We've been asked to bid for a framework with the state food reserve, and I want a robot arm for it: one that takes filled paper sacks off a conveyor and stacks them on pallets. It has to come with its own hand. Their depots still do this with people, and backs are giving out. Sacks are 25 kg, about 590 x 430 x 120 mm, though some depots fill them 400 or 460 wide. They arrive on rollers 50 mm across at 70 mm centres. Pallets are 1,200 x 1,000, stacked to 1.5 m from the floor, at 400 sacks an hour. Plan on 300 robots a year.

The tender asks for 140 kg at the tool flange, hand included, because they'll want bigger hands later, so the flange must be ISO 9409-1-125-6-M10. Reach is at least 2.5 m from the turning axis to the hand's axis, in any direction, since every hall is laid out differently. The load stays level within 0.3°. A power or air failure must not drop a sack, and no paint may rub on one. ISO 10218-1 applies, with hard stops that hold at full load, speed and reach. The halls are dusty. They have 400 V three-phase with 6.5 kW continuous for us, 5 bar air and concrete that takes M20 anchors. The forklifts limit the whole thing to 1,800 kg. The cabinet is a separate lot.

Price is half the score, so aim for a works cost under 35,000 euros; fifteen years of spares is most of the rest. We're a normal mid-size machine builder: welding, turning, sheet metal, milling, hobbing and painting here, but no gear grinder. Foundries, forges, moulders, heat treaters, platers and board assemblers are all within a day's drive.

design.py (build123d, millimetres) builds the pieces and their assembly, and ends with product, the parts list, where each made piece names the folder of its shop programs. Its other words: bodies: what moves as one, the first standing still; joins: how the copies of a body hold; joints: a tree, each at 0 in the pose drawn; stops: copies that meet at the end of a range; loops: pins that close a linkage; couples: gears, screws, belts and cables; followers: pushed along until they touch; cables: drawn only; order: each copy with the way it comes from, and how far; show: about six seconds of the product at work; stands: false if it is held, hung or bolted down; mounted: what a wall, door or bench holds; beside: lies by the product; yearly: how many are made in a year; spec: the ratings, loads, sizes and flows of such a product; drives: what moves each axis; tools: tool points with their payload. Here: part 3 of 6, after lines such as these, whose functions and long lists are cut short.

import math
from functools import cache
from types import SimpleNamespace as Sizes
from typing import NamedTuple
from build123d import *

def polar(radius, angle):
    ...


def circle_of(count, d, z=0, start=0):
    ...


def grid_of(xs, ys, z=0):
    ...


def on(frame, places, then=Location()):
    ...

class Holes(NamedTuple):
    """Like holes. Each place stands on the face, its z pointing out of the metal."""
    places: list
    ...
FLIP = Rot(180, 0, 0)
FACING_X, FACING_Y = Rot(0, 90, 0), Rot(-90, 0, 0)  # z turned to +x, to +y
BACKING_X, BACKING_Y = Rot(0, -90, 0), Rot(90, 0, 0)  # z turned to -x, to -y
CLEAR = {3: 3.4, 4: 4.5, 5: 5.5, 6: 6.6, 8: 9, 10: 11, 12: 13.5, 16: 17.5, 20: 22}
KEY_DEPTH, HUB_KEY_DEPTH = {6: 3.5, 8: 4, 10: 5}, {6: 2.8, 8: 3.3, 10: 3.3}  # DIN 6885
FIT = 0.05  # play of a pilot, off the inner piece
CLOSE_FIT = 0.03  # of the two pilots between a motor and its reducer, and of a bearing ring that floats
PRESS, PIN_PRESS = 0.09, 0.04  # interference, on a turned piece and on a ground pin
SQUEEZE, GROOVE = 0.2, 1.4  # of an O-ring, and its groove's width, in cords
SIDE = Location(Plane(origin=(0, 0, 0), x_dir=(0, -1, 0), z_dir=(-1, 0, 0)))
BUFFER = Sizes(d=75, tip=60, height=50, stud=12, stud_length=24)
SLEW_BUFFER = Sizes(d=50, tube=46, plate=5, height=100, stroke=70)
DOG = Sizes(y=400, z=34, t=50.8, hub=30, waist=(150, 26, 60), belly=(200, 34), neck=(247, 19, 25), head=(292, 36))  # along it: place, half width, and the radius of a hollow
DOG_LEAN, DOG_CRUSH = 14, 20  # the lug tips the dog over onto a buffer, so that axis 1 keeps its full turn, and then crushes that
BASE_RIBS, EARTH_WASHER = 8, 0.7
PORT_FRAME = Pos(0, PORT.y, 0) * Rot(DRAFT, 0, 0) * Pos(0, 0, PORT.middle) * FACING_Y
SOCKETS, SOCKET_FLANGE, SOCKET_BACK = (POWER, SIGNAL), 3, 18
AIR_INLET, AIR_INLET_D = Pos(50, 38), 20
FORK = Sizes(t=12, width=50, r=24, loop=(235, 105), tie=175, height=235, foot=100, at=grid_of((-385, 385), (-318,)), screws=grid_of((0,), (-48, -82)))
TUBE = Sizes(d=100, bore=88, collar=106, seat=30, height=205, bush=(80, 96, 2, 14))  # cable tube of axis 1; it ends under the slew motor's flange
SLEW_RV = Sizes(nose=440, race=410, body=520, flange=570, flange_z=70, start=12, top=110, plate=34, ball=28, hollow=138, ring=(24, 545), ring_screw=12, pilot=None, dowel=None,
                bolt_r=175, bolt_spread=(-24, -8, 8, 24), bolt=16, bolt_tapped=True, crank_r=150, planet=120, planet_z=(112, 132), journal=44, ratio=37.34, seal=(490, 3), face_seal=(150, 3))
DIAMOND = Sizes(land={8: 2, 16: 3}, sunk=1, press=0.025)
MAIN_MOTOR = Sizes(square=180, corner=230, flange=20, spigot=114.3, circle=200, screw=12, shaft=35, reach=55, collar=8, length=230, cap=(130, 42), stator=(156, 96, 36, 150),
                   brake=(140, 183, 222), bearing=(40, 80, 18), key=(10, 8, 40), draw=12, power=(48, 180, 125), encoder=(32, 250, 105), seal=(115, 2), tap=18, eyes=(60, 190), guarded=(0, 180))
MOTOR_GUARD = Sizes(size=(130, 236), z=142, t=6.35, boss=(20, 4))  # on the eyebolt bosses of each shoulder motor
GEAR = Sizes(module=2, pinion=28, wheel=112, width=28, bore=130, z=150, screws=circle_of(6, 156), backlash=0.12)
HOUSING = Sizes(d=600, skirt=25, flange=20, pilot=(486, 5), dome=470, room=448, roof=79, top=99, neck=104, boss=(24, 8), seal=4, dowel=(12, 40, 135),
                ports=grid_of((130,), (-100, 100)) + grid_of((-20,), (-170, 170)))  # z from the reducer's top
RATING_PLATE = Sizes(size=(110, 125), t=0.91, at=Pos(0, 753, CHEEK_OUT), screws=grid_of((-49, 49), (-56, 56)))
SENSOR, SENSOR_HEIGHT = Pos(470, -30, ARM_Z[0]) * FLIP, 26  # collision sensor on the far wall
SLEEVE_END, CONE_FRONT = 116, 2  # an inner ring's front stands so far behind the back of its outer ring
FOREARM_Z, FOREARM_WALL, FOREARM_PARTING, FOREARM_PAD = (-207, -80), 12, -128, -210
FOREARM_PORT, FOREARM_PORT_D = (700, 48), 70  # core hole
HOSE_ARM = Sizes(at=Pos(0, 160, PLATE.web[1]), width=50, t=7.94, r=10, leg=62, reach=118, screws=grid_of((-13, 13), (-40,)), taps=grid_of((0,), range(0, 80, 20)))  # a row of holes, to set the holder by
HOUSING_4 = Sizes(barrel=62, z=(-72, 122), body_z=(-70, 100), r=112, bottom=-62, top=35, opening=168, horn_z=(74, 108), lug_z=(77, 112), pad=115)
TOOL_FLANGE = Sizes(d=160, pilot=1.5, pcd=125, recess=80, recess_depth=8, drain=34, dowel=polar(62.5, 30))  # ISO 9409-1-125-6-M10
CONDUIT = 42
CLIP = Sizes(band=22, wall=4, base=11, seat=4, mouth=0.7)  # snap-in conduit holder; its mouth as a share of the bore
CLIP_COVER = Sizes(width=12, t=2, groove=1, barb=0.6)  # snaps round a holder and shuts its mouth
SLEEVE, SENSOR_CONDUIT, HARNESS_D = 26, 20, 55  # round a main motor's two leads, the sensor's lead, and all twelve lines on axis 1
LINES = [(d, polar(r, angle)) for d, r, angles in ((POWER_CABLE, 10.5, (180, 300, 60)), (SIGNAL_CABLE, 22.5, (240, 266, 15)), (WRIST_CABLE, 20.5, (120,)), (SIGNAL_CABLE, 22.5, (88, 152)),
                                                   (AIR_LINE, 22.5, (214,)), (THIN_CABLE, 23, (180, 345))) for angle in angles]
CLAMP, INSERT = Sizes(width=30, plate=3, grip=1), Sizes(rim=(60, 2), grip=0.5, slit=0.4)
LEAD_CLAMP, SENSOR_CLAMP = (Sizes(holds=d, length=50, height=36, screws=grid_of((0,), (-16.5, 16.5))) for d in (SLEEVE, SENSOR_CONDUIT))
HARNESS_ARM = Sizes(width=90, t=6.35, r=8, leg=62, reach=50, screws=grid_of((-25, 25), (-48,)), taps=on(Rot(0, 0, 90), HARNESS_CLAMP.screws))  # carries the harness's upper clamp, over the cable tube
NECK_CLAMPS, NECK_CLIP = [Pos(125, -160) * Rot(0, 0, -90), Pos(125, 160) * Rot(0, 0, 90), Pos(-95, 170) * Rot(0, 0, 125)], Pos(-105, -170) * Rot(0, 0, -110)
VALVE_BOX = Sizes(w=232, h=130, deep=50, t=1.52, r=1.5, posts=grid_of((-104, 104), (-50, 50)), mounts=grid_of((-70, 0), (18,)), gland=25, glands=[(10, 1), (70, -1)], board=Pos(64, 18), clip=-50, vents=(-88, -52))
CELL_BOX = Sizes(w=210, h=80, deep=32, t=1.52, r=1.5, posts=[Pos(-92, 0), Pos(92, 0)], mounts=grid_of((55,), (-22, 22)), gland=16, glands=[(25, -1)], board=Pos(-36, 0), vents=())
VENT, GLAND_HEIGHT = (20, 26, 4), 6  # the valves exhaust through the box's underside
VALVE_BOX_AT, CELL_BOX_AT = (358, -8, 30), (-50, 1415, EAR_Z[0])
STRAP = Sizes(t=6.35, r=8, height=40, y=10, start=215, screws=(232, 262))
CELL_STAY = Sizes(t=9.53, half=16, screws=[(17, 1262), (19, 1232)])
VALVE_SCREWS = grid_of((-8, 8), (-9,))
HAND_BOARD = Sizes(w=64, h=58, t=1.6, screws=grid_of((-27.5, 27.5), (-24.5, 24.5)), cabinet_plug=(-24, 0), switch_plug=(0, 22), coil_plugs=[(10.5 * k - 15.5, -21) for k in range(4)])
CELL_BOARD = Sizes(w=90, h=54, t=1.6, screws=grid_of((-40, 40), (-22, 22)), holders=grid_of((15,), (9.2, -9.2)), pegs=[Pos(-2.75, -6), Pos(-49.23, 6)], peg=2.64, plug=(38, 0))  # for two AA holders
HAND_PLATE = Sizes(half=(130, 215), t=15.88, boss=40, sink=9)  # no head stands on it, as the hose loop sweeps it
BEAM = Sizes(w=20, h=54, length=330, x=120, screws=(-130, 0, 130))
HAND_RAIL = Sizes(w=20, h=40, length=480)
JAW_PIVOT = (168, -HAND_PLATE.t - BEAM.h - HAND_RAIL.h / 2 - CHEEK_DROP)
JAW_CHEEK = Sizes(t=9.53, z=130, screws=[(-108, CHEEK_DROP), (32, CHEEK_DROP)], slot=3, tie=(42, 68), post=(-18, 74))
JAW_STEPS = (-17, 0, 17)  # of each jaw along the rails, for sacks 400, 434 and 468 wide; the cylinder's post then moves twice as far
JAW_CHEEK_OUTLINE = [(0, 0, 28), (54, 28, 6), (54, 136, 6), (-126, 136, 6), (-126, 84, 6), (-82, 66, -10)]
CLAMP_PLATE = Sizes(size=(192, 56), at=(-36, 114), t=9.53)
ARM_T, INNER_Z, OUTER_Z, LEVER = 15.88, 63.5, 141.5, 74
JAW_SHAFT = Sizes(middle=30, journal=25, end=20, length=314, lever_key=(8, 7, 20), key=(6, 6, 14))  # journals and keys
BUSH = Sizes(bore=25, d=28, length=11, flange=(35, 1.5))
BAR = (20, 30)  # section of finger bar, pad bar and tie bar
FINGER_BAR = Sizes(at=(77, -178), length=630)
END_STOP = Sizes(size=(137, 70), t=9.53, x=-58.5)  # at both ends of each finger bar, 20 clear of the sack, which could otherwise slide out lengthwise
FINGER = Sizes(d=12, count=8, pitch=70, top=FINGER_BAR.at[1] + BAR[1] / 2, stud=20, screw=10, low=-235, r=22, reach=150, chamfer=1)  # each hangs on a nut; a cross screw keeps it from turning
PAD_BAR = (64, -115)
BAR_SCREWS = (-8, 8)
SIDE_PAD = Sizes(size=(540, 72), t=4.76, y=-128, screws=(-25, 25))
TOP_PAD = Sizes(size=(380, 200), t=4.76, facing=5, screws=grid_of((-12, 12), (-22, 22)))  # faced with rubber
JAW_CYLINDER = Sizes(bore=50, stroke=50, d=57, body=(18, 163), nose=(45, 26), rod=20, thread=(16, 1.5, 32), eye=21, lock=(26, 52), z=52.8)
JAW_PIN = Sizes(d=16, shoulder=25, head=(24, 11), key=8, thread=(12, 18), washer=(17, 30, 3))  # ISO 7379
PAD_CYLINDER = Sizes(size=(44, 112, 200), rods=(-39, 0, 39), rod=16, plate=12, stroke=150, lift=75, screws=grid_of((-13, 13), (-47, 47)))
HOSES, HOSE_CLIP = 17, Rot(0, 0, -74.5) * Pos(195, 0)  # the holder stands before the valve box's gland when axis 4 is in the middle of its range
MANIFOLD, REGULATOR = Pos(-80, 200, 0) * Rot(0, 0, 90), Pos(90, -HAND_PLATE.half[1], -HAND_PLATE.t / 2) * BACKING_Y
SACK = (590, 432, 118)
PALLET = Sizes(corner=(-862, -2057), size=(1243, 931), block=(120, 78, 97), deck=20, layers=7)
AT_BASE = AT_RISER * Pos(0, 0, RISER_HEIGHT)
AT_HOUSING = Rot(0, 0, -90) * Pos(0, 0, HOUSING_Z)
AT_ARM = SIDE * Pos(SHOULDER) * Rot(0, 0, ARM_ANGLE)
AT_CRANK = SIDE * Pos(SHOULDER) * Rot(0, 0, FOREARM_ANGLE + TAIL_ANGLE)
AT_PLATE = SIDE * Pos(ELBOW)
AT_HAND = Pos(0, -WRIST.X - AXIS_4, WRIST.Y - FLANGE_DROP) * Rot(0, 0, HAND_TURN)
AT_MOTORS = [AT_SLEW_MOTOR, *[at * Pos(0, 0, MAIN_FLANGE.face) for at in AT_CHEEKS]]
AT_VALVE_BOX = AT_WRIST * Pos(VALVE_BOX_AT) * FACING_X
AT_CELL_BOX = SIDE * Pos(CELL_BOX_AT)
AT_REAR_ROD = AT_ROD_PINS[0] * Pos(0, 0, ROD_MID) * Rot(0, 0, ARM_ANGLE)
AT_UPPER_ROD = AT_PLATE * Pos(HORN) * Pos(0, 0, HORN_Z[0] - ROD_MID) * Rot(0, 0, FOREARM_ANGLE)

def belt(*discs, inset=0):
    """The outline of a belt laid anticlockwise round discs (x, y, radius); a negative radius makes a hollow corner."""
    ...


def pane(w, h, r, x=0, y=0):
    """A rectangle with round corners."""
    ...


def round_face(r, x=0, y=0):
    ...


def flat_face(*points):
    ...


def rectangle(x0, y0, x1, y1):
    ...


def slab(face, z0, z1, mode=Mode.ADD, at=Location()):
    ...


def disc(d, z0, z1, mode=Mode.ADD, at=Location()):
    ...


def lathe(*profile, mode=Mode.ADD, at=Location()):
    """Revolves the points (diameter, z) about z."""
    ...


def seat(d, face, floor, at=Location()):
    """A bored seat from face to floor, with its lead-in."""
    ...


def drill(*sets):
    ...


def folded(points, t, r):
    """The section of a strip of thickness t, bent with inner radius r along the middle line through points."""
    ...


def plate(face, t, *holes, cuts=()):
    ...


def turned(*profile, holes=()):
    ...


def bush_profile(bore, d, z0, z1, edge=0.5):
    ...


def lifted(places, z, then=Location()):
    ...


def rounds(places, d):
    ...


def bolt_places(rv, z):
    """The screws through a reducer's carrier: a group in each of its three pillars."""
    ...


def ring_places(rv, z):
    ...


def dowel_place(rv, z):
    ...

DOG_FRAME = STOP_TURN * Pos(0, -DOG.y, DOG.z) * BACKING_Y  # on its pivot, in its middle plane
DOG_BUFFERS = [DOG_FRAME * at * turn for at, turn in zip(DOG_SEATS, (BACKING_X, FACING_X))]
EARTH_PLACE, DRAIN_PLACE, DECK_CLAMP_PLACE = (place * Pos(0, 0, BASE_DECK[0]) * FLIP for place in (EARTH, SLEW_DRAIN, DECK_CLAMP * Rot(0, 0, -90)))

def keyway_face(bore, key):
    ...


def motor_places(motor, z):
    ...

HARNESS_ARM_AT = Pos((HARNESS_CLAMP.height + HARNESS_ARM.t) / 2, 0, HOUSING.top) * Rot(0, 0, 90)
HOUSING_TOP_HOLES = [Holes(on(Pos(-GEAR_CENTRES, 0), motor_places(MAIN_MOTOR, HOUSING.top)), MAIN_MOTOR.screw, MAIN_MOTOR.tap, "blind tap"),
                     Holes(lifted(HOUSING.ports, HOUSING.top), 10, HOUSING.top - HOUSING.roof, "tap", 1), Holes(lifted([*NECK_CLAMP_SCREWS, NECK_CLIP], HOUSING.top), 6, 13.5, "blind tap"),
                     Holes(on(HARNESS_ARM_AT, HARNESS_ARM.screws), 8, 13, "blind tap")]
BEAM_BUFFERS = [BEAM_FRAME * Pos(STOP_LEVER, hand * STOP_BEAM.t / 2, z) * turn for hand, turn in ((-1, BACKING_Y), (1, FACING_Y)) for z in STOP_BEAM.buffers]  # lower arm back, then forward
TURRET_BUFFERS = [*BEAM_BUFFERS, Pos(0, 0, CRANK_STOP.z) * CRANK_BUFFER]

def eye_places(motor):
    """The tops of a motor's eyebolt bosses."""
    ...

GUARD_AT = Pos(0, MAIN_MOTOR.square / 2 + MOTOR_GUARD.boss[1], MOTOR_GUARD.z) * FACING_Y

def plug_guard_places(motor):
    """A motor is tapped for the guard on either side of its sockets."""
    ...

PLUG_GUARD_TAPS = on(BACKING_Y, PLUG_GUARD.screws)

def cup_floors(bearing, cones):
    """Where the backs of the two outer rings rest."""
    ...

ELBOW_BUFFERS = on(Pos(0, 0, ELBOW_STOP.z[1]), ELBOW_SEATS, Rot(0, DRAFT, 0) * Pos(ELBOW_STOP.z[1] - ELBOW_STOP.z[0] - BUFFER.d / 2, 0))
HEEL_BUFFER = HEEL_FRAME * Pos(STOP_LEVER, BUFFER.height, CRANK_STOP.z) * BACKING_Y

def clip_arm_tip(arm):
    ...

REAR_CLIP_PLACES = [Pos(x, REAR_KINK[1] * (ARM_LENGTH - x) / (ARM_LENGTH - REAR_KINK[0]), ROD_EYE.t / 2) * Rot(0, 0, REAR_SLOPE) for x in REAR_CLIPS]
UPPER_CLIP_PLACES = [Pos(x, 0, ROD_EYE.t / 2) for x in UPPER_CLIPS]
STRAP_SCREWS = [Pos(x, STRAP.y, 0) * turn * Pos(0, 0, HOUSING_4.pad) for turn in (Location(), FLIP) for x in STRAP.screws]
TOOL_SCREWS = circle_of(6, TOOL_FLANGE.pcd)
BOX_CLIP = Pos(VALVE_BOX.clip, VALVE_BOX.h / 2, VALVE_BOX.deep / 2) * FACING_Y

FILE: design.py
def make_cell_board():
    return plate(pane(CELL_BOARD.w, CELL_BOARD.h, 2), CELL_BOARD.t, cuts=rounds(CELL_BOARD.screws, 3.2) + rounds([at * peg for at in CELL_BOARD.holders for peg in CELL_BOARD.pegs], CELL_BOARD.peg))


# The strap wraps the wrist's nose; its middle line is (x, z) of the wrist housing.
STRAP_SIDE, STRAP_FRONT = HOUSING_4.pad + STRAP.t / 2, VALVE_BOX_AT[0] - STRAP.t / 2
STRAP_LINE = [(STRAP.start, -STRAP_SIDE), (STRAP_FRONT, -STRAP_SIDE), (STRAP_FRONT, STRAP_SIDE), (STRAP.start, STRAP_SIDE)]
STRAP_SPAN = (-STRAP.y - STRAP.height / 2, STRAP.height / 2 - STRAP.y)
STRAP_HOLES = [Holes([p * Pos(0, 0, STRAP.t) for p in STRAP_SCREWS], CLEAR[6], STRAP.t), Holes(on(Pos(VALVE_BOX_AT) * FACING_X, VALVE_BOX.mounts), 6, STRAP.t, "tap")]


def make_box_strap():
    with BuildPart() as strap:
        slab(folded(STRAP_LINE, STRAP.t, STRAP.r), *STRAP_SPAN, at=Location(Plane.XZ))
        drill(*STRAP_HOLES)
    return strap.part


CELL_MOUNTS = on(SIDE.inverse() * AT_CELL_BOX, CELL_BOX.mounts)
CELL_STAY_HOLES = [Holes([Pos(p.position.X, p.position.Y, CELL_STAY.t) for p in CELL_MOUNTS], 6, CELL_STAY.t, "tap")]


def make_cell_stay():
    top = CELL_MOUNTS[1].position
    return plate(belt((*CELL_STAY.screws[1], CELL_STAY.half), (top.X, top.Y, CELL_STAY.half)), CELL_STAY.t, *CELL_STAY_HOLES, cuts=[round_face(CLEAR[8] / 2, x, y) for x, y in CELL_STAY.screws])


# ================================================================ hand
BEAM_SCREWS = grid_of((-BEAM.x, BEAM.x), BEAM.screws)
MANIFOLD_SCREWS, REGULATOR_SCREWS = grid_of((0,), (-36, 36)), grid_of((-25, 25), (0,))
HAND_PLATE_SINKS = [Holes(lifted(PAD_CYLINDER.screws, HAND_PLATE.t), 11, 6.5, "flat"), Holes(lifted(BEAM_SCREWS, HAND_PLATE.t), 14, HAND_PLATE.sink, "flat")]
HAND_PLATE_HOLES = [Holes(lifted(PAD_CYLINDER.screws, HAND_PLATE.t - 6.5), CLEAR[6], HAND_PLATE.t - 6.5), Holes(lifted(BEAM_SCREWS, HAND_PLATE.t - HAND_PLATE.sink), CLEAR[8], HAND_PLATE.t - HAND_PLATE.sink),
                    Holes(lifted(TOOL_SCREWS, HAND_PLATE.t), CLEAR[10], HAND_PLATE.t), Holes(lifted([HOSE_CLIP], HAND_PLATE.t), 6, HAND_PLATE.t, "tap"),
                    Holes([Pos(TOOL_FLANGE.dowel) * Pos(0, 0, HAND_PLATE.t)], 10, HAND_PLATE.t, "ream"), Holes(lifted(on(MANIFOLD, MANIFOLD_SCREWS), HAND_PLATE.t), 5, HAND_PLATE.t, "tap")]
HAND_PLATE_EDGE_HOLES = [Holes(on(Pos(0, 0, HAND_PLATE.t) * REGULATOR, REGULATOR_SCREWS), 4, 12, "blind tap")]
HAND_PLATE_FACE = pane(2 * HAND_PLATE.half[0], 2 * HAND_PLATE.half[1], 8)


def make_hand_plate():
    with BuildPart() as piece:
        add(plate(HAND_PLATE_FACE, HAND_PLATE.t, *HAND_PLATE_SINKS, *HAND_PLATE_HOLES, *HAND_PLATE_EDGE_HOLES))
        seat(HAND_PLATE.boss, HAND_PLATE.t, 0)
    return piece.part


def make_centring_boss():
    d, stem, top = TOOL_FLANGE.recess - FIT, HAND_PLATE.boss + PRESS, TOOL_FLANGE.recess_depth - 1
    return turned((0, -14), (stem - 2, -14), (stem, -12), (stem, 0), (d, 0), (d, top - 1), (d - 2, top), (0, top))


def bar(w, h, length, holes):
    """Flat bar along z, centred."""
    with BuildPart() as piece:
        Box(w, h, length)
        drill(*holes)
    return piece.part


def bar_end_holes(length):
    return Holes([turn * Pos(0, y, length / 2) for turn in (Location(), Rot(0, 180, 0)) for y in BAR_SCREWS], 6, 14, "blind tap")


FINGER_ZS = [(k - (FINGER.count - 1) / 2) * FINGER.pitch for k in range(FINGER.count)]
SWING_MID = OUTER_Z + ARM_T / 2
BEAM_HOLES = [Holes([Pos(0, BEAM.h / 2, z) * FACING_Y for z in BEAM.screws], CLEAR[8], BEAM.h)]
HAND_RAIL_HOLES = [Holes([Pos(0, HAND_RAIL.h / 2, z) * FACING_Y for z in BEAM.screws], 8, 24, "blind tap"),
                   Holes([Pos(HAND_RAIL.w / 2, 0, hand * (JAW_PIVOT[0] + x + step)) * FACING_X for hand in (-1, 1) for x, _ in JAW_CHEEK.screws for step in JAW_STEPS], 10, HAND_RAIL.w, "tap")]
FINGER_BAR_HOLES = [Holes([Pos(0, BAR[1] / 2, z) * FACING_Y for z in FINGER_ZS], FINGER.d + 0.1, BAR[1]),
                    Holes([Pos(BAR[0] / 2, BAR[1] / 2 - FINGER.screw, z) * FACING_X for z in FINGER_ZS], CLEAR[6], BAR[0] / 2 - 2),
                    Holes([Pos(-BAR[0] / 2, y, z) * BACKING_X for z in (-SWING_MID, SWING_MID) for y in BAR_SCREWS], CLEAR[6], BAR[0]), bar_end_holes(FINGER_BAR.length)]
PAD_BAR_HOLES = [bar_end_holes(2 * INNER_Z), Holes([Pos(-BAR[0] / 2, 0, z) * BACKING_X for z in SIDE_PAD.screws], 6, BAR[0], "tap")]
TIE_BAR_HOLES = [bar_end_holes(2 * JAW_CHEEK.z)]


def make_hand_beam():
    return bar(BEAM.w, BEAM.h, BEAM.length, BEAM_HOLES)


def make_hand_rail():
    return bar(HAND_RAIL.w, HAND_RAIL.h, HAND_RAIL.length, HAND_RAIL_HOLES)


def make_finger_bar():
    return bar(*BAR, FINGER_BAR.length, FINGER_BAR_HOLES)


def make_pad_bar():
    return bar(*BAR, 2 * INNER_Z, PAD_BAR_HOLES)


def make_tie_bar():
    return bar(*BAR, 2 * JAW_CHEEK.z, TIE_BAR_HOLES)


JAW_CHEEK_FACE = belt(*JAW_CHEEK_OUTLINE)
# The slots let the jaws be set parallel; the rod eyes are then screwed to suit.
JAW_CHEEK_CUTS = [*[belt((x - JAW_CHEEK.slot, y, CLEAR[10] / 2), (x + JAW_CHEEK.slot, y, CLEAR[10] / 2)) for x, y in JAW_CHEEK.screws],
                  *rounds([Pos(*JAW_CHEEK.post) * Pos(-2 * step, 0) for step in JAW_STEPS], CLEAR[JAW_PIN.thread[0]])]
JAW_CHEEK_HOLES = [Holes([Pos(*JAW_CHEEK.tie) * Pos(0, y, JAW_CHEEK.t) for y in BAR_SCREWS], CLEAR[6], JAW_CHEEK.t)]


def make_jaw_cheek():
    with BuildPart() as cheek:
        add(plate(JAW_CHEEK_FACE, JAW_CHEEK.t, *JAW_CHEEK_HOLES, cuts=JAW_CHEEK_CUTS))
        seat(BUSH.d, JAW_CHEEK.t, 0)
    return cheek.part


def make_clamp_plate():
    return plate(pane(*CLAMP_PLATE.size, 4, *CLAMP_PLATE.at), CLAMP_PLATE.t, cuts=[round_face(CLEAR[10] / 2, x, y) for x, y in JAW_CHEEK.screws])


BAR_FACE, BAR_FOOT = FINGER_BAR.at[0] + BAR[0] / 2, FINGER_BAR.at[1] - BAR[1] / 2
SWING_ARM_FACE = belt((0, 0, 23), (BAR_FACE - 40, -118, -40), (BAR_FACE + 2, BAR_FOOT + 2, 2), (BAR_FACE + 24, BAR_FOOT + 2, 2), (BAR_FACE - 14, -96, 40))
SWING_ARM_HOLES = [Holes([Pos(BAR_FACE, FINGER_BAR.at[1] + y, ARM_T / 2) * BACKING_X for y in BAR_SCREWS], 6, 12, "blind tap")]
PAD_ARM_LOWER = [(PAD_BAR[0] - 39, -72, -30), (PAD_BAR[0] + 2, PAD_BAR[1] - 8, 11), (PAD_BAR[0] - 12, -58, 30)]
PAD_ARM_FACE, DRIVE_ARM_FACE = belt((0, 0, 25), *PAD_ARM_LOWER), belt((0, 0, 25), *PAD_ARM_LOWER, (50, 18, -25), (0, LEVER, 16))
PAD_ARM_HOLES = [Holes([Pos(PAD_BAR[0], PAD_BAR[1] + y, ARM_T) for y in BAR_SCREWS], CLEAR[6], ARM_T)]
DRIVE_ARM_HOLES = [*PAD_ARM_HOLES, Holes([Pos(0, LEVER, ARM_T)], JAW_PIN.thread[0], ARM_T, "tap")]


def keyed_arm(face, bore, key, holes):
    with BuildPart() as arm:
        slab(face, 0, ARM_T)
        drill(Holes([Pos(0, 0, ARM_T)], bore, ARM_T, "ream"), *holes)
        slab(keyway_face(bore, key), 0, ARM_T, Mode.SUBTRACT)
    return arm.part


def make_swing_arm():
    return keyed_arm(SWING_ARM_FACE, JAW_SHAFT.end, JAW_SHAFT.key, SWING_ARM_HOLES)


def make_pad_arm():
    return keyed_arm(PAD_ARM_FACE, JAW_SHAFT.journal, JAW_SHAFT.lever_key, PAD_ARM_HOLES)


def make_drive_arm():
    return keyed_arm(DRIVE_ARM_FACE, JAW_SHAFT.journal, JAW_SHAFT.lever_key, DRIVE_ARM_HOLES)


def key_place(d, key, z):
    """The floor of a shaft's keyway, DIN 6885: z out of it, x along the shaft."""
    return Pos(d / 2 - KEY_DEPTH[key[0]], 0, z) * FACING_X


def key_face(key):
    run = (key[2] - key[0]) / 2
    return belt((-run, 0, key[0] / 2), (run, 0, key[0] / 2))


LEVER_KEYS = [key_place(JAW_SHAFT.journal, JAW_SHAFT.lever_key, hand * (INNER_Z + JAW_SHAFT.lever_key[2] / 2 + 0.5)) for hand in (1, -1)]
JAW_KEYS = [key_place(JAW_SHAFT.end, JAW_SHAFT.key, hand * (OUTER_Z + ARM_T / 2 - 0.5)) for hand in (1, -1)]
JAW_KEYWAYS = [(at, key) for places, key in ((LEVER_KEYS, JAW_SHAFT.lever_key), (JAW_KEYS, JAW_SHAFT.key)) for at in places]
JAW_SHAFT_HOLES = [Holes([turn * Pos(0, 0, JAW_SHAFT.length / 2) for turn in (Location(), FLIP)], 8, 18, "blind tap")]


def jaw_shaft_profile():
    s, end = JAW_SHAFT, JAW_SHAFT.length / 2
    half = [(s.middle, INNER_Z), (s.journal - FIT, INNER_Z), (s.journal - FIT, OUTER_Z - 0.5), (s.journal - 1, OUTER_Z), (s.end - FIT, OUTER_Z), (s.end - FIT, end - 0.5), (s.end - 1, end), (0, end)]
    return [(d, -z) for d, z in half[::-1]] + half


def make_jaw_shaft():
    with BuildPart() as shaft:
        lathe(*jaw_shaft_profile())
        for at, key in JAW_KEYWAYS:
            slab(key_face(key), 0, key[1], Mode.SUBTRACT, at)
        drill(*JAW_SHAFT_HOLES)
    return shaft.part


POST_D, POST_LENGTH = 30, JAW_CHEEK.z - INNER_Z
POST_HOLES = [Holes([Pos(0, 0, POST_LENGTH), FLIP], JAW_PIN.thread[0], JAW_PIN.thread[1] + 3, "blind tap")]


def make_cylinder_post():
    return turned((0, 0), (POST_D - 1, 0), (POST_D, 0.5), (POST_D, POST_LENGTH - 0.5), (POST_D - 1, POST_LENGTH), (0, POST_LENGTH), holes=POST_HOLES)


FINGER_HOLES = [Holes([Pos(FINGER.d / 2, -FINGER.screw) * FACING_X], 6, FINGER.d, "tap")]


def make_finger():
    """Down through the finger bar, then inward under the sack."""
    drop = FINGER.top - FINGER.low
    with BuildPart() as finger:
        with BuildLine() as path:
            FilletPolyline((0, FINGER.stud), (0, -drop), (-FINGER.reach, -drop), radius=FINGER.r)
        with BuildSketch(Plane.XZ.offset(-FINGER.stud)):
            Circle(FINGER.d / 2)
        sweep(path=path.wire())
        chamfer(finger.faces().filter_by(GeomType.PLANE).edges(), FINGER.chamfer)
        drill(*FINGER_HOLES)
    return finger.part


def make_side_pad():
    return plate(pane(*SIDE_PAD.size, 12), SIDE_PAD.t, cuts=[round_face(CLEAR[6] / 2, x, PAD_BAR[1] - SIDE_PAD.y) for x in SIDE_PAD.screws])


def make_end_stop():
    return plate(pane(*END_STOP.size, 12, END_STOP.x), END_STOP.t, cuts=rounds(grid_of((0,), BAR_SCREWS), CLEAR[6]))


TOP_PAD_FACE = pane(*TOP_PAD.size, 30)
TOP_PAD_HOLES = [Holes(lifted(TOP_PAD.screws, 0, FLIP), CLEAR[5], TOP_PAD.t), Holes(lifted(TOP_PAD.screws, 0, FLIP), 11.2, 0, "sunk")]


def make_top_pad():
    return plate(TOP_PAD_FACE, TOP_PAD.t, *TOP_PAD_HOLES)


def make_pad_facing():
    return plate(TOP_PAD_FACE, TOP_PAD.facing, cuts=rounds(TOP_PAD.screws, 13))


# ================================================================ bought: reducers and motors
def o_ring_groove(seal, face, way):
    bore, cord = seal
    inner, outer, floor = bore + (1 - GROOVE) * cord, bore + (1 + GROOVE) * cord, face + way * (1 - SQUEEZE) * cord
    lathe((inner, face), (outer, face), (outer, floor), (inner, floor), mode=Mode.SUBTRACT)


def make_reducer_case(rv):
    pins, ball = rv.race + rv.ball, rv.race + 2 * rv.ball + 6
    with BuildPart() as case:
        lathe((ball, rv.start), (rv.body - 2, rv.start), (rv.body, rv.start + 1), (rv.body, rv.flange_z), (rv.flange - 2, rv.flange_z), (rv.flange - FIT, rv.flange_z + 1), (rv.flange - FIT, rv.top - 1),
              (rv.flange - 2, rv.top), (ball, rv.top), (ball, rv.top - rv.plate), (pins, rv.top - rv.plate), (pins, rv.plate), (ball, rv.plate))
        if rv.pilot:
            d, end = rv.pilot[0] - CLOSE_FIT, rv.top + rv.pilot[1]
            lathe((ball, rv.top), (d, rv.top), (d, end - 0.5), (d - 1, end), (ball, end))
        o_ring_groove(rv.seal, rv.top, -1)
        drill(Holes(ring_places(rv, rv.top), CLEAR[rv.ring_screw], rv.top - rv.flange_z))
    return case.part


def pillar_face(rv, gap=0):
    spread = rv.bolt_spread[-1]
    return belt(*[(*tuple(polar(rv.bolt_r, 60 + angle))[:2], 0.9 * rv.bolt + gap) for angle in (-spread, 0, spread)], (*tuple(polar(rv.bolt_r - rv.bolt, 60))[:2], 0.9 * rv.bolt + gap))


def crank_places(rv):
    return circle_of(3, 2 * rv.crank_r)


def make_reducer_carrier(rv):
    lip = rv.plate - rv.ball
    with BuildPart() as carrier:
        lathe((rv.hollow, 0), (rv.nose - 1, 0), (rv.nose - FIT, 0.5), (rv.nose - FIT, lip), (rv.race, lip), (rv.race, rv.plate), (rv.hollow, rv.plate))
        lathe((rv.hollow, rv.top), (rv.nose, rv.top), (rv.nose, rv.top - lip), (rv.race, rv.top - lip), (rv.race, rv.top - rv.plate), (rv.hollow, rv.top - rv.plate))
        for k in range(3):
            slab(pillar_face(rv), rv.plate, rv.top - rv.plate, at=Rot(0, 0, 120 * k))
        o_ring_groove(rv.face_seal, 0, 1)
        drill(Holes(lifted(crank_places(rv), rv.top), rv.journal, rv.top - lip))
        drill(Holes(lifted(bolt_places(rv, 0), 0, FLIP), rv.bolt, 30) if rv.bolt_tapped else Holes(bolt_places(rv, rv.top), CLEAR[rv.bolt], rv.top))
        if rv.dowel:
            drill(Holes([dowel_place(rv, 0) * FLIP], rv.dowel[0], rv.dowel[1] / 2 + 1))
    return carrier.part


def make_main_bearing(rv):
    return turned(*bush_profile(rv.race + 0.06, rv.race + 2 * rv.ball + 6, 0.03, rv.ball - 0.03, rv.ball / 8))


def disc_width(rv):
    return (rv.top - 2 * rv.plate) / 2


def make_cycloid_disc(rv):
    cuts = [round_face(rv.hollow / 2 + 2), *rounds(crank_places(rv), rv.journal + 6), *[Rot(0, 0, 120 * k) * pillar_face(rv, 1.5) for k in range(3)]]
    return plate(round_face((rv.race + rv.ball) / 2 - 0.3), disc_width(rv) - 1.1, cuts=cuts)


def make_crankshaft(rv):
    """Eccentric shaft with its planet gear."""
    (z0, z1), d, lip = rv.planet_z, rv.journal, rv.plate - rv.ball
    return turned((0, lip), (d, lip), (d, rv.plate), (d + 6, rv.plate), (d + 6, rv.top - rv.plate), (d, rv.top - rv.plate), (d, z0), (rv.planet, z0), (rv.planet, z1), (0, z1))


def sun_d(rv):
    return 2 * rv.crank_r - rv.planet - 0.4


def make_input_gear(rv, motor):
    with BuildPart() as gear:
        lathe(*bush_profile(motor.shaft, sun_d(rv), -motor.reach - 1, -motor.collar))
        slab(keyway_face(motor.shaft, motor.key), -motor.reach - 1, 0, Mode.SUBTRACT)
    return gear.part


SUN_JOURNAL = (TUBE.d + 8, 120, 76)


def make_slew_sun():
    bore, d, z = SUN_JOURNAL
    return turned((bore, z - 4), (d + 8, z - 4), (d + 8, z + 1.95), (d, z + 1.95), (d, SLEW_RV.planet_z[0]), (sun_d(SLEW_RV), SLEW_RV.planet_z[0]), (sun_d(SLEW_RV), GEAR.z), (GEAR.bore - FIT, GEAR.z), (GEAR.bore - FIT, GEAR.z + 10), (bore, GEAR.z + 10),
                  holes=[Holes(lifted(GEAR.screws, GEAR.z), 8, 20)])


def make_slew_sun_bearing():
    return turned(*bush_profile(SUN_JOURNAL[1] + 0.06, SLEW_RV.hollow, SUN_JOURNAL[2] + 2, SLEW_RV.planet_z[0] - 0.05))


def socket_places(motor):
    """Power socket on the frame, encoder socket on the cap, both on the -y side."""
    return Pos(0, 2 - motor.square / 2, motor.power[1]) * BACKING_Y, Pos(0, -motor.cap[0] / 2, motor.encoder[1]) * BACKING_Y


def motor_bearing_zs(motor):
    return 2, motor.stator[3] + 0.6 * motor.bearing[2]


def make_motor_frame(m):
    side, notch, (cap_d, cap_h) = m.square - 4, m.circle * math.sqrt(2) / 4 - 0.9 * m.screw, m.cap
    with BuildPart() as frame:
        slab(pane(m.square, m.square, 3) & round_face(m.corner / 2), 0, m.flange)
        slab(pane(side, 2 * notch, 3), m.flange, m.length)
        slab(pane(2 * notch, side, 3), m.flange, m.length)
        lathe((0, -5), (m.spigot - 1, -5), (m.spigot - CLOSE_FIT, -4.5), (m.spigot - CLOSE_FIT, 0), (0, 0))
        lathe((0, m.length), (cap_d, m.length), (cap_d, m.length + cap_h - 4), (cap_d - 8, m.length + cap_h), (0, m.length + cap_h))
        for turn in range(4):  # cooling grooves
            for x in (-0.5 * notch, 0.5 * notch):
                slab(pane(5, 6, 1, x, side / 2), m.flange + 10, m.stator[3], Mode.SUBTRACT, Rot(0, 0, 90 * turn))
        for at, (d, _, _) in zip(socket_places(m), (m.power, m.encoder)):
            disc(d - 8, -4, 14, at=at)
        for at in eye_places(m):
            disc(MOTOR_GUARD.boss[0], -MOTOR_GUARD.boss[1] - 3, 0, at=at)
            drill(Holes([at], 8, 12))
        drill(*[Holes(on(at, PLUG_GUARD_TAPS), 6, 12) for at in plug_guard_places(m)])
        front, rear = motor_bearing_zs(m)
        bore, d, width = m.bearing
        lathe((0, -5), (bore + 4, -5), (bore + 4, front), (d, front), (d, front + width), (m.stator[0], front + width), (m.stator[0], rear), (d, rear), (d, rear + width), (m.brake[0], rear + width),
              (m.brake[0], m.brake[2]), (cap_d - 8, m.brake[2]), (cap_d - 8, m.length + cap_h - 6), (0, m.length + cap_h - 6), mode=Mode.SUBTRACT)
        drill(Holes(motor_places(m, m.flange), CLEAR[m.screw], m.flange))
    return frame.part


def make_stator(m):
    d, bore, z0, z1 = m.stator
    over = 0.5 * m.bearing[2]  # end windings
    return turned((bore, z0), (bore + 8, z0), (bore + 8, z0 - over), (d - 14, z0 - over), (d - 14, z0), (d, z0), (d, z1), (d - 14, z1), (d - 14, z1 + over), (bore + 8, z1 + over), (bore + 8, z1), (bore, z1))


def motor_key(m):
    return key_place(m.shaft, m.key, -(m.reach + m.collar) / 2)


def make_rotor(m):
    (front, rear), (bore, _, width), (_, gap, z0, z1), end = motor_bearing_zs(m), m.bearing, m.stator, m.length + m.cap[1] / 2
    with BuildPart() as rotor:
        lathe((0, -m.reach), (m.shaft - 2, -m.reach), (m.shaft - 0.02, 1 - m.reach), (m.shaft - 0.02, -m.collar), (bore, -m.collar), (bore, front + width), (bore + 8, front + width), (bore + 8, z0), (gap - 2, z0), (gap - 2, z1),
              (bore + 8, z1), (bore + 8, rear), (bore, rear), (bore, m.brake[2]), (10, m.brake[2]), (10, end), (0, end))
        slab(key_face(m.key), 0, m.key[1], Mode.SUBTRACT, motor_key(m))
        drill(Holes([Pos(0, 0, -m.reach) * FLIP], m.draw, 2.5 * m.draw))
    return rotor.part


def make_motor_bearing(m):
    bore, d, width = m.bearing
    return turned(*bush_profile(bore + 0.06, d, 0.03, width - 0.03))


def make_brake(m):
    """Coil housing, armature and friction disc."""
    (d, z0, z1), bore = m.brake, m.bearing[0] + 1
    z = z0 + 0.3 * (z1 - z0)
    return turned((bore, z0), (d - 4, z0), (d - 4, z0 + 2), (d - 24, z0 + 2), (d - 24, z - 1), (d, z - 1), (d, z1), (bore + 16, z1), (bore + 16, z), (bore, z))


def make_encoder(m):
    return turned((10.2, m.brake[2] + 1), (m.cap[0] - 8, m.brake[2] + 1), (m.cap[0] - 8, m.brake[2] + 5), (56, m.brake[2] + 5), (56, m.length + m.cap[1] - 9), (10.2, m.length + m.cap[1] - 9))


def make_plug(d, _, length):
    """Keyed round plug with its coupling nut and back shell, on a socket's thread."""
    return turned((d - 8, 3), (d, 3), (d, 0.25 * length), (d - 5, 0.25 * length), (d - 5, 0.6 * length), (d - 1, 0.6 * length), (d - 1, 0.75 * length), (0.55 * d, length), (0, length), (0, 14), (d - 8, 14))


# ================================================================ bought: bearings, seals, fasteners
def make_cup(b):
    """Outer ring of a taper roller bearing, its back on z = 0."""
    return turned((b.d - 3, 0), (b.d, 1.5), (b.d, b.cup), (b.d - 5, b.cup), (b.d - 5 - 0.55 * b.cup, 0))


def make_cone(b):
    """Inner ring with its rollers, its back on z = width."""
    big, rib = b.d - 5.08, b.bore + 0.42 * (b.d - b.bore)
    return turned((b.bore, CONE_FRONT), (rib - 8, CONE_FRONT), (rib - 8, 3), (big - 0.55 * (b.cup - 3), 3), (big, b.cup), (rib, b.cup + 2), (rib, b.width), (b.bore + 3, b.width), (b.bore, b.width - 1.5))


def ring_sizes(b):
    third = (b.d - b.bore) / 3
    return b.bore + third, b.d - third / 1.5, b.width / 2


def make_outer_ring(b):
    land, race, half = ring_sizes(b)
    return turned((land + 1, -half + 1), (race, -half + 1), (race, -half), (b.d - 2, -half), (b.d, 1 - half), (b.d, half - 1), (b.d - 2, half), (race, half), (race, half - 1), (land + 1, half - 1),
                  (land + 1, half - 2.5), (race, half - 2.5), (race, 2.5 - half), (land + 1, 2.5 - half))


def make_grooved_ring(b):
    """An outer ring with a groove for a snap ring near each end."""
    (floor, width, _), z = b.clip, b.grooves / 2
    with BuildPart() as ring:
        add(make_outer_ring(b))
        for side in (Location(), FLIP):
            disc(b.d, b.outer_width / 2, b.width / 2, Mode.SUBTRACT, side)
            lathe((floor, z - width), (b.d, z - width), (b.d, z), (floor, z), mode=Mode.SUBTRACT, at=side)
    return ring.part


def make_inner_ring(b):
    land, race, half = ring_sizes(b)
    return turned((b.bore + 2, -half), (land, -half), (land, 2.53 - half), (race - 0.06, 2.53 - half), (race - 0.06, half - 2.53), (land, half - 2.53), (land, half), (b.bore + 2, half), (b.bore, half - 1), (b.bore, 1 - half))


def make_seal(shaft, d, width):
    return turned((shaft + 3, 0), (d - 1, 0), (d, 0.5), (d, width), (d - 4, width), (d - 4, 2), (shaft + 6, 2), (shaft + 6, width - 2), (shaft + 2, width - 2), (shaft, width - 4), (shaft + 3, 2))


def make_lock_nut(thread, _, d, height):
    with BuildPart() as nut:
        lathe((thread, 0), (d - 6, 0), (d, 2), (d, height), (thread, height))
        with Locations(*[Rot(0, 0, 90 * k) * Pos(d / 2, 0, height / 2) for k in range(4)]):
            Box(5, d / 9, height, mode=Mode.SUBTRACT)
    return nut.part


def make_circlip(eye):
    groove, _, t = eye.clip
    with BuildPart() as clip:
        disc(groove, 0, t)
        disc(groove - 9.4, 0, t, Mode.SUBTRACT)
        slab(pane(8, 20, 1, y=-groove / 2), 0, t, Mode.SUBTRACT)
    return clip.part


def make_snap_ring(eye):
    groove, _, t = eye.clip
    return plate(round_face(eye.clip_d / 2), t, cuts=[round_face(groove / 2), pane(8, 20, 1, y=-groove / 2)])


def make_o_ring(bore, cord):
    with BuildPart() as ring:
        Torus((bore + cord) / 2, cord / 2)
    return ring.part


CAP_HEAD = {3: (5.5, 2.5), 4: (7, 3), 5: (8.5, 4), 6: (10, 5), 8: (13, 6), 10: (16, 8), 12: (18, 10), 16: (24, 14), 20: (30, 17)}  # head, key
NUT_SIZE = {3: (5.5, 2.4), 6: (10, 5.2), 12: (18, 10.8), 16: (19, 4), 20: (24, 4), 25: (30, 4)}


def hexagon(across):
    return flat_face(*[polar(across / math.sqrt(3), 60 * k) for k in range(6)])


def socket_screw(head, key, top, depth, d, length):
    with BuildPart() as screw:
        lathe((0, top), *head, (d, 0.5 - length), (d - 1, -length), (0, -length))
        slab(hexagon(key), top - depth, top, Mode.SUBTRACT)
    return screw.part


@cache
def make_cap_screw(d, length):
    head, key = CAP_HEAD[d]
    return socket_screw([(head - 0.18 * d, d), (head, 0.9 * d), (head, 0), (d, 0)], key, d, 0.55 * d, d, length)


@cache
def make_button_screw(d, length):
    head, key = {3: (5.7, 2), 4: (7.6, 2.5), 6: (10.5, 4), 8: (14, 5)}[d]
    return socket_screw([(0.8 * d, 0.55 * d), (0.8 * head, 0.35 * d), (head, 0.08 * d), (head, 0), (d, 0)], key, 0.55 * d, 0.35 * d, d, length)


def make_countersunk_screw(d, length):
    return socket_screw([(2.24 * d, 0), (d, -0.62 * d)], 3, 0, 2, d, length)


def make_set_screw(d, length):
    return socket_screw([(d, 0)], d / 2, 0, 5, d, length)


def make_shoulder_screw(pin):
    (head, high), z, (d, length) = pin.head, pin.shoulder, pin.thread
    return socket_screw([(head - 1, z + high), (head, z + high - 0.5), (head, z), (pin.d - FIT, z), (pin.d - FIT, 0), (d, 0)], pin.key, z + high, 6, d, length)


def make_nut(d, size=None):
    across, height = size or NUT_SIZE[d]
    return plate(hexagon(across), height, cuts=[round_face(d / 2)])


def make_washer(bore, d, t):
    return plate(round_face(d / 2), t, cuts=[round_face(bore / 2)])


def make_standoff(d, across, length):
    return plate(hexagon(across), length, cuts=[round_face(d / 2)])


def make_key(key):
    return plate(key_face(key), key[1])


def make_dowel(d, length, *_):
    return turned((0, 0), (0.8 * d, 0), (d, 0.1 * d), (d, length - 0.1 * d), (0.8 * d, length), (0, length))


def make_diamond_pin(d, length, *_):
    """Its round shank (r6 in H7, so that it can't turn) is pressed in below the face; its head is ground away on four sides, to a land at each end of y."""
    shank, head, neck, half = d + DIAMOND.press, d - FIT, length / 2 - DIAMOND.sunk, DIAMOND.land[d] / 2
    crest = math.sqrt((head / 2) ** 2 - half ** 2)
    relief = flat_face((half, d), (half, crest), (half + crest * math.tan(math.radians(30)), 0), (half, -crest), (half, -d), (d, -d), (d, d))
    with BuildPart() as pin:
        lathe((0, 0), (0.8 * d, 0), (shank, 0.1 * d), (shank, neck), (head, neck), (head, length - 0.1 * d), (0.8 * d, length), (0, length))
        for turn in (0, 180):
            slab(relief, neck, length, Mode.SUBTRACT, Rot(0, 0, turn))
    return pin.part


def make_tube_bush():
    bore, flange, t, length = TUBE.bush
    return turned((bore + 5, t), (flange, t), (flange, 0), (TUBE.bore, 0), (TUBE.bore, t - length), (bore + 4, t - length), (bore, t + 4 - length), (bore, -3), (bore + 1.5, 0))


def make_bush():
    flange, t = BUSH.flange
    return turned((BUSH.bore + 0.04, t), (flange, t), (flange, 0), (BUSH.d, 0), (BUSH.d, t - BUSH.length), (BUSH.bore + 0.04, t - BUSH.length))


def make_grease_nipple():
    with BuildPart() as nipple:
        lathe((0, -5.5), (10, -5.5), (10, 0), (5, 0), (5, 6), (6.5, 8), (4.5, 10.5), (0, 10.5))
        slab(hexagon(11), 0, 3)
    return nipple.part


def make_port_plug():
    return socket_screw([(14, 3), (14, 0), (10, 0)], 5, 3, 5, 10, 8)


def make_hole_plug():
    d = FOREARM_PORT_D
    return turned((0, 2), (d + 6, 2), (d + 8, 0), (d, 0), (d, -FOREARM_WALL), (d + 1, -FOREARM_WALL - 0.2), (d - 1, -FOREARM_WALL - 4), (d - 3, -FOREARM_WALL - 4), (d - 3, 0), (0, 0))


def make_buffer():
    b = BUFFER
    return turned((0, -b.stud_length), (b.stud, -b.stud_length), (b.stud, 0), (b.d, 0), (b.d, b.height / 2), (b.tip, b.height), (0, b.height))


def make_slew_buffer():
    """A tube that folds up between two end plates."""
    b, stud, length = SLEW_BUFFER, BUFFER.stud, BUFFER.stud_length
    return turned((0, -length), (stud, -length), (stud, 0), (b.d, 0), (b.d, b.plate), (b.tube, b.plate), (b.tube, b.height - b.plate), (b.d, b.height - b.plate), (b.d, b.height), (0, b.height))


RING_TERMINAL_HOLE = 6.4  # hole in the ring
RING_TERMINAL_B = 12  # ring's outer diameter
RING_TERMINAL_T = 1  # ring thickness
RING_TERMINAL_F = 13  # from the stud's axis to the sleeve
RING_TERMINAL_H = 13.5  # sleeve length
RING_TERMINAL_BARREL = 5.6  # barrel's outer diameter; its bore is BARREL - 2 T
RING_TERMINAL_BARRELL = 6.2  # barrel length
RING_TERMINAL_SLEEVE = 6.7  # sleeve diameter before crimping


def make_ring_terminal_terminal():
    with BuildPart() as terminal:
        with BuildSketch():
            Circle(RING_TERMINAL_B / 2)
            with Locations((RING_TERMINAL_F / 2 - 0.1, 0)):
                Rectangle(RING_TERMINAL_F - 0.2, 0.85 * RING_TERMINAL_BARREL)  # the neck, which runs into the barrel
            Circle(RING_TERMINAL_HOLE / 2, mode=Mode.SUBTRACT)
        extrude(amount=RING_TERMINAL_T)
        with BuildSketch(Plane.YZ.offset(RING_TERMINAL_F - 0.8)):
            with Locations((0, RING_TERMINAL_BARREL / 2)):
                Circle(RING_TERMINAL_BARREL / 2)
                Circle(RING_TERMINAL_BARREL / 2 - RING_TERMINAL_T, mode=Mode.SUBTRACT)
        extrude(amount=RING_TERMINAL_BARRELL)
    return terminal.part


def make_ring_terminal_sleeve():
    with BuildPart() as sleeve:
        with BuildSketch(Plane.YZ.offset(RING_TERMINAL_F)):
            with Locations((0, RING_TERMINAL_BARREL / 2)):
                Circle(RING_TERMINAL_SLEEVE / 2)
                Circle(RING_TERMINAL_BARREL / 2 + 0.03, mode=Mode.SUBTRACT)
        extrude(amount=RING_TERMINAL_H)
        fillet(sleeve.edges().filter_by(GeomType.CIRCLE).group_by(Axis.X)[-1].sort_by(SortBy.RADIUS)[-1], 0.2)
    return sleeve.part


def clip_centre(d=CONDUIT):
    return Pos(0, 0, CLIP.base + d / 2 + 0.5)

def clip_ring(d):
    """Outer diameter of a holder, and that of the groove for its cover."""
    outer = d + 1 + 2 * CLIP.wall
    return outer, outer - 2 * CLIP_COVER.groove


def make_conduit_clip(d=CONDUIT):
    half, side, top, (outer, groove) = CLIP.band / 2, CLIP_COVER.width / 2 + 0.1, CLIP.base + d, clip_ring(d)
    with BuildPart() as clip:
        lathe((0, -half), (outer, -half), (outer, -side), (groove, -side), (groove, side), (outer, side), (outer, half), (0, half), at=clip_centre(d) * FACING_X)
        slab(pane(CLIP.band, d / 3 + 14, 1), 0, CLIP.base + 4)
        disc(d + 1, -half, half, Mode.SUBTRACT, clip_centre(d) * FACING_X)
        slab(pane(2 * CLIP.band, CLIP.mouth * d, 1), top - d / 2, top + 10, Mode.SUBTRACT)
        drill(Holes([Pos(0, 0, top)], 11, top - CLIP.seat, "flat"), Holes([Pos(0, 0, CLIP.seat)], CLEAR[6], CLIP.seat))
    return clip.part


def make_clip_cover():
    c, bore = CLIP_COVER, clip_ring(CONDUIT)[1]
    with BuildPart() as cover:
        disc(bore + 2 * c.t, -c.width / 2, c.width / 2, at=FACING_X)
        disc(bore, -c.width / 2, c.width / 2, Mode.SUBTRACT, FACING_X)
        slab(pane(2 * c.width, bore - 2 * c.barb, 1), -bore, 0, Mode.SUBTRACT)
    return cover.part


def clamp_centre(clamp):
    return Pos(0, 0, clamp.height / 2)


def make_clamp_half(clamp):
    with BuildPart() as half:
        slab(pane(CLAMP.width, clamp.length, 4), 0, clamp.height / 2)
        disc(clamp.holds - CLAMP.grip, -CLAMP.width / 2, CLAMP.width / 2, Mode.SUBTRACT, clamp_centre(clamp) * FACING_X)
        drill(Holes(on(clamp_centre(clamp), clamp.screws), CLEAR[6], clamp.height / 2))
    return half.part


def make_clamp_cover(clamp):
    return plate(pane(CLAMP.width, clamp.length, 4), CLAMP.plate, cuts=rounds(clamp.screws, CLEAR[6]))


def make_harness_insert():
    """Each line is laid in through a slit."""
    (rim, t), half = INSERT.rim, CLAMP.width / 2
    with BuildPart() as insert:
        lathe((0, -half - t), (rim, -half - t), (rim, -half), (HARNESS_D, -half), (HARNESS_D, half), (rim, half), (rim, half + t), (0, half + t))
        for d, at in LINES:
            disc(d - INSERT.grip, -half - t, half + t, Mode.SUBTRACT, Pos(at))
            slab(rectangle(0, -INSERT.slit / 2, rim, INSERT.slit / 2), -half - t, half + t, Mode.SUBTRACT, Location(Plane(at, x_dir=at)))
    return insert.part


def make_base_socket(sizes):
    """Bulkhead housing with its insert, and a locking lever at each end."""
    (length, width), height = sizes.cut, 27
    with BuildPart() as socket:
        slab(pane(*sizes.flange, 4), 0, SOCKET_FLANGE)
        slab(pane(length + 7, sizes.flange[1], 4), SOCKET_FLANGE, height)
        slab(pane(length - 1, width - 1, 2), -SOCKET_BACK, 0)
        slab(pane(length, width, 2), height - 12, height, Mode.SUBTRACT)
        for x in (-1, 1):
            for y in (-1, 1):
                slab(pane(22, 4, 1, x * (length / 2 - 12), y * (sizes.flange[1] / 2 + 1)), 10, height + 10)
        drill(Holes(lifted(sizes.screws, SOCKET_FLANGE), CLEAR[4], SOCKET_FLANGE))
    return socket.part


def through_fitting(thread, bore, out, back):
    """A bulkhead fitting or gland, its shoulder on z = 0."""
    with BuildPart() as fitting:
        slab(hexagon(NUT_SIZE[thread][0]), 0, 5)
        disc(thread, -back, out)
        disc(bore, -back, out, Mode.SUBTRACT)
    return fitting.part


def make_air_inlet():
    """Bulkhead shut-off valve; shut, it vents the robot's side through its silencer, and its knob takes a padlock."""
    with BuildPart() as valve:
        add(through_fitting(AIR_INLET_D, 8.2, 54, 22))
        slab(pane(32, 32, 4), 5, 43)
        disc(26, 16, 24, at=Pos(0, 0, 24) * FACING_X)
        slab(pane(8, 26, 2), 24, 33, at=Pos(0, 0, 24) * FACING_X)
        disc(13, 16, 30, at=Pos(0, 0, 24) * FACING_Y)
        disc(8.2, 0, 54, Mode.SUBTRACT)
    return valve.part


def make_gland(box):
    return through_fitting(box.gland, box.gland - 4, GLAND_HEIGHT, 8)


def make_shock_sensor():
    with BuildPart() as sensor:
        lathe((0, -10), (12, -10), (12, 0), (22, 0), (22, SENSOR_HEIGHT), (0, SENSOR_HEIGHT))
        slab(hexagon(24), 0, 8)
    return sensor.part


# ================================================================ bought: pneumatics; the cylinders lie along z from their rear pin
CYLINDER_SPAN = 2 * JAW_PIVOT[0] + JAW_CHEEK.post[0]  # pin to pin, jaws shut
ROD_EYE_REACH, ROD_EYE_THREAD, JAM_NUT = 64, 28, (24, 8)
ROD_SHOULDER = CYLINDER_SPAN - ROD_EYE_REACH - JAM_NUT[1]
CYLINDER_PORTS = [Pos(0, -JAW_CYLINDER.d / 2, z) * BACKING_Y for z in (JAW_CYLINDER.body[0] + 12, JAW_CYLINDER.body[1] - 12)]
PORT_ELBOW, PORT_ELBOW_LENGTH = Pos(0, 0, 15) * BACKING_Y, 18


def make_jaw_cylinder():
    c, (z0, z1), (nose, long) = JAW_CYLINDER, JAW_CYLINDER.body, JAW_CYLINDER.nose
    with BuildPart() as body:
        lathe((0, z0), (c.d, z0), (c.d, z0 + 26), (c.bore + 2, z0 + 26), (c.bore + 2, z1 - 26), (c.d, z1 - 26), (c.d, z1), (nose, z1), (nose, z1 + long), (c.rod + 0.06, z1 + long), (c.rod + 0.06, z1 - 26),
              (c.bore, z1 - 26), (c.bore, z1 - 46 - c.stroke), (0, z1 - 46 - c.stroke))
        slab(belt((0, 0, 15), (-z0, 0, 17)), -c.eye / 2, c.eye / 2, at=FACING_X)
        disc(JAW_PIN.d, -c.eye, c.eye, Mode.SUBTRACT, FACING_X)
        lathe((0, c.bore / 2), (c.lock[0], c.bore / 2), (c.lock[0], c.lock[1] - 8), (12, c.lock[1] - 8), (12, c.lock[1]), (0, c.lock[1]), at=Pos(0, 0, z1 - 13) * FACING_Y)  # end lock and its release knob
        for at in CYLINDER_PORTS:  # flow controls with push-in elbows
            lathe((0, -2), (16, -2), (16, 8), (14, 8), (14, 22), (0, 22), at=at)
            disc(11, 0, PORT_ELBOW_LENGTH, at=at * PORT_ELBOW)
    return body.part


def make_jaw_piston():
    c, z, (d, _, length) = JAW_CYLINDER, JAW_CYLINDER.body[1] - 26, JAW_CYLINDER.thread
    return turned((0, z - 20), (c.bore - 0.06, z - 20), (c.bore - 0.06, z), (c.rod, z), (c.rod, ROD_SHOULDER - 4), (d, ROD_SHOULDER - 4), (d, ROD_SHOULDER + length - 4), (0, ROD_SHOULDER + length - 4))


def make_rod_eye():
    with BuildPart() as eye:
        disc(42, -JAW_CYLINDER.eye / 2, JAW_CYLINDER.eye / 2, at=FACING_X)
        disc(JAW_CYLINDER.eye - 0.5, -ROD_EYE_REACH + 12, 0)
        slab(hexagon(22), -ROD_EYE_REACH, -ROD_EYE_REACH + 14)
        disc(JAW_PIN.d, -20, 20, Mode.SUBTRACT, FACING_X)
        disc(JAW_CYLINDER.thread[0], -ROD_EYE_REACH, -ROD_EYE_REACH + ROD_EYE_THREAD, Mode.SUBTRACT)
    return eye.part


def make_reed_switch():
    tube = JAW_CYLINDER.bore + 2
    with BuildPart() as switch:
        disc(tube + 3, -5, 5)
        slab(pane(10, 9, 1, y=tube / 2 + 4.5), -11, 11)
        disc(tube, -11, 11, Mode.SUBTRACT)
        slab(pane(tube - 6, tube, 1, y=-tube / 2), -11, 11, Mode.SUBTRACT)
    return switch.part


SACK_TOP = JAW_PIVOT[1] + FINGER.low + FINGER.d / 2 + SACK[2]  # below the tool flange
PAD_PLATE_Z = SACK_TOP + TOP_PAD.facing + TOP_PAD.t


def make_pad_cylinder():
    c = PAD_CYLINDER
    with BuildPart() as body:
        slab(pane(*c.size[:2], 4), -c.size[2], 0)
        drill(Holes(lifted(grid_of((0,), c.rods), -c.size[2], FLIP), c.rod + 0.06, c.stroke + 45), Holes(c.screws, 6, 16))
    return body.part


def make_pad_slide():
    c, top = PAD_CYLINDER, -HAND_PLATE.t - PAD_CYLINDER.size[2] + PAD_CYLINDER.stroke - PAD_CYLINDER.lift + 45 - PAD_PLATE_Z
    with BuildPart() as slide:
        slab(pane(*c.size[:2], 4), 0, c.plate)
        for y in c.rods:
            disc(c.rod, c.plate, top, at=Pos(0, y))
        drill(Holes(lifted(TOP_PAD.screws, c.plate), 5, c.plate))
    return slide.part


def make_valve():
    with BuildPart() as valve:
        slab(pane(60, 27, 1), 0, 18)
        slab(pane(124, 22, 1), 0.5, 17.5)
        drill(Holes(lifted(VALVE_SCREWS, 18), 3.3, 18))
    return valve.part


MANIFOLD_PORTS = [Pos(12, y, z) * FACING_X for z in (14, 32) for y in (18, 0, -18)]
MANIFOLD_INLET = Pos(-12, 16, 24) * BACKING_X


def make_manifold():
    with BuildPart() as block:
        slab(pane(24, 86, 2), 0, 14)
        slab(pane(24, 58, 2), 14, 44)
        disc(HOSES + 5, 0, 8, at=MANIFOLD_INLET)
        for at in MANIFOLD_PORTS:
            lathe((0, 0), (15, 0), (15, 16), (12, 16), (12, 18), (15, 18), (15, 20), (0, 20), at=at)
        drill(Holes(lifted(MANIFOLD_SCREWS, 14), CLEAR[5], 14))
    return block.part


def make_regulator():
    with BuildPart() as regulator:
        slab(pane(60, 14, 2), 0, 4)
        slab(pane(18, 14, 2), 4, 14)
        slab(pane(40, 40, 4, y=0), 14, 48)
        lathe((0, 20), (30, 20), (30, 28), (26, 30), (26, 50), (0, 50), at=Pos(0, 0, 31) * FACING_Y * Rot(180, 0, 0))
        lathe((0, 48), (14, 48), (14, 66), (42, 68), (42, 88), (0, 88))  # gauge
        drill(Holes(lifted(REGULATOR_SCREWS, 4), CLEAR[4], 4))
    return regulator.part


# ================================================================ what it works on
def make_sack(rounding):
    length, width, height = SACK
    with BuildPart() as sack:
        slab(pane(length, width, rounding + 4), 0, height)
        fillet(sack.faces().filter_by(Plane.XY).edges(), rounding)
    return sack.part


def make_pallet():
    (length, width), (x, y, z) = PALLET.size, PALLET.block
    with BuildPart() as pallet:
        with Locations(*grid_of((x / 2, length / 2, length - x / 2), (y / 2, width / 2, width - y / 2), z / 2)):
            Box(x, y, z)
        with Locations((length / 2, width / 2, z + PALLET.deck / 2)):
            Box(length, width, PALLET.deck)
    return pallet.part


def stack_places():
    """Five sacks a layer, three across and two along; every other layer is turned round. The top layer has its first sack only, as the next is in the hand."""
    (length, width, height), places = SACK, []
    for layer in range(PALLET.layers):
        z, turned_round = PALLET.block[2] + PALLET.deck + layer * height, layer % 2
        across, along = (width + 8 + length / 2, width / 2) if turned_round else (length / 2, length + 8 + width / 2)
        places += [Pos(width / 2 + k * (width + 10), across, z) * Rot(0, 0, 90) for k in range(3)] + [Pos(length / 2 + k * (3 * width + 20 - length), along, z) for k in range(2)]
    return places[:-4]


# ================================================================ where the copies stand
def copies(piece, places):
    return [place * piece for place in places]


def each(frames, places, then=Location()):
    return [frame * place * then for frame in frames for place in places]


def up(z):
    return Pos(0, 0, z)


def pair_places(at, bearing, cones):
    far, near = cup_floors(bearing, cones)
    return [at * up(far) * FLIP, at * up(near)]


def bearing_places(rv):
    return [up(rv.plate - rv.ball), up(rv.top - rv.plate)]


def disc_places(rv):
    return [up(rv.plate + 0.1 + k * (disc_width(rv) + 0.9)) for k in (0, 1)]


def sunk(seal):
    """How far an O-ring's middle lies under the face that squeezes it."""
    return (0.5 - SQUEEZE) * seal[1]


def o_ring_place(rv):
    return up(rv.top - sunk(rv.seal))


AT_SLEW_CASE = AT_HOUSING * up(-SLEW_RV.top)
AT_SUN = AT_SLEW_CASE * Rot(0, 0, 180 / GEAR.wheel)
AT_PORT = AT_BASE * PORT_FRAME
AT_EARTH = AT_BASE * EARTH_PLACE * Rot(0, 0, -90) * up(EARTH_WASHER)
AT_FORKS = on(AT_BASE, FORK.at)
AT_BOXES = [(AT_VALVE_BOX, VALVE_BOX, HAND_BOARD), (AT_CELL_BOX, CELL_BOX, CELL_BOARD)]
AT_BOX_POSTS = [at * p for at, box, _ in AT_BOXES for p in box.posts]
AT_BOARD_POSTS = [at * box.board * p * up(box.t) for at, box, board in AT_BOXES for p in board.screws]
AT_HOSE_ARM = AT_PLATE * HOSE_ARM.at
AT_BOX_CLIP = AT_VALVE_BOX * BOX_CLIP
AT_CLIPS = [*on(AT_REAR_ROD, REAR_CLIP_PLACES), AT_HOSE_ARM * clip_arm_tip(HOSE_ARM), *on(AT_UPPER_ROD, UPPER_CLIP_PLACES), AT_BOX_CLIP, AT_HOUSING * up(HOUSING.top) * NECK_CLIP]
AT_NECK_CLAMPS, AT_SLEW_PORTS = on(AT_HOUSING * up(HOUSING.top), NECK_CLAMPS), on(AT_HOUSING, HOUSING_TOP_HOLES[1].places)
AT_SENSOR_CLAMP = AT_NECK_CLAMPS[2]
AT_LEAD_CLAMPS = [*AT_NECK_CLAMPS[:2], AT_SENSOR_CLAMP * up(SENSOR_CLAMP.height + CLAMP.plate)]
AT_HARNESS_ARM = AT_HOUSING * HARNESS_ARM_AT
AT_HARNESS_CLAMPS, AT_HOSE_CLIP = [AT_BASE * DECK_CLAMP_PLACE, AT_HARNESS_ARM * clip_arm_tip(HARNESS_ARM) * Rot(0, 0, -90)], AT_HAND * HOSE_CLIP
AT_DOG_PIN = AT_BASE * DOG_FRAME
AT_DOG = AT_DOG_PIN * up(-DOG.t / 2) * Rot(0, 0, -DOG_LEAN)
AT_BUFFERS = {"Crush buffer": [SIDE * TURRET_BUFFERS[-1], AT_CRANK * HEEL_BUFFER, *on(AT_ARM, ELBOW_BUFFERS), *on(SIDE, BEAM_BUFFERS)], "Slew buffer": on(AT_BASE, DOG_BUFFERS)}
AT_RATING_PLATE, AT_GUARDS = SIDE * RATING_PLATE.at, on(Location(), AT_MOTORS[1:], GUARD_AT)
AT_PLUG_GUARDS = [at * place for at, place in zip(AT_MOTORS[1:], plug_guard_places(MAIN_MOTOR))]
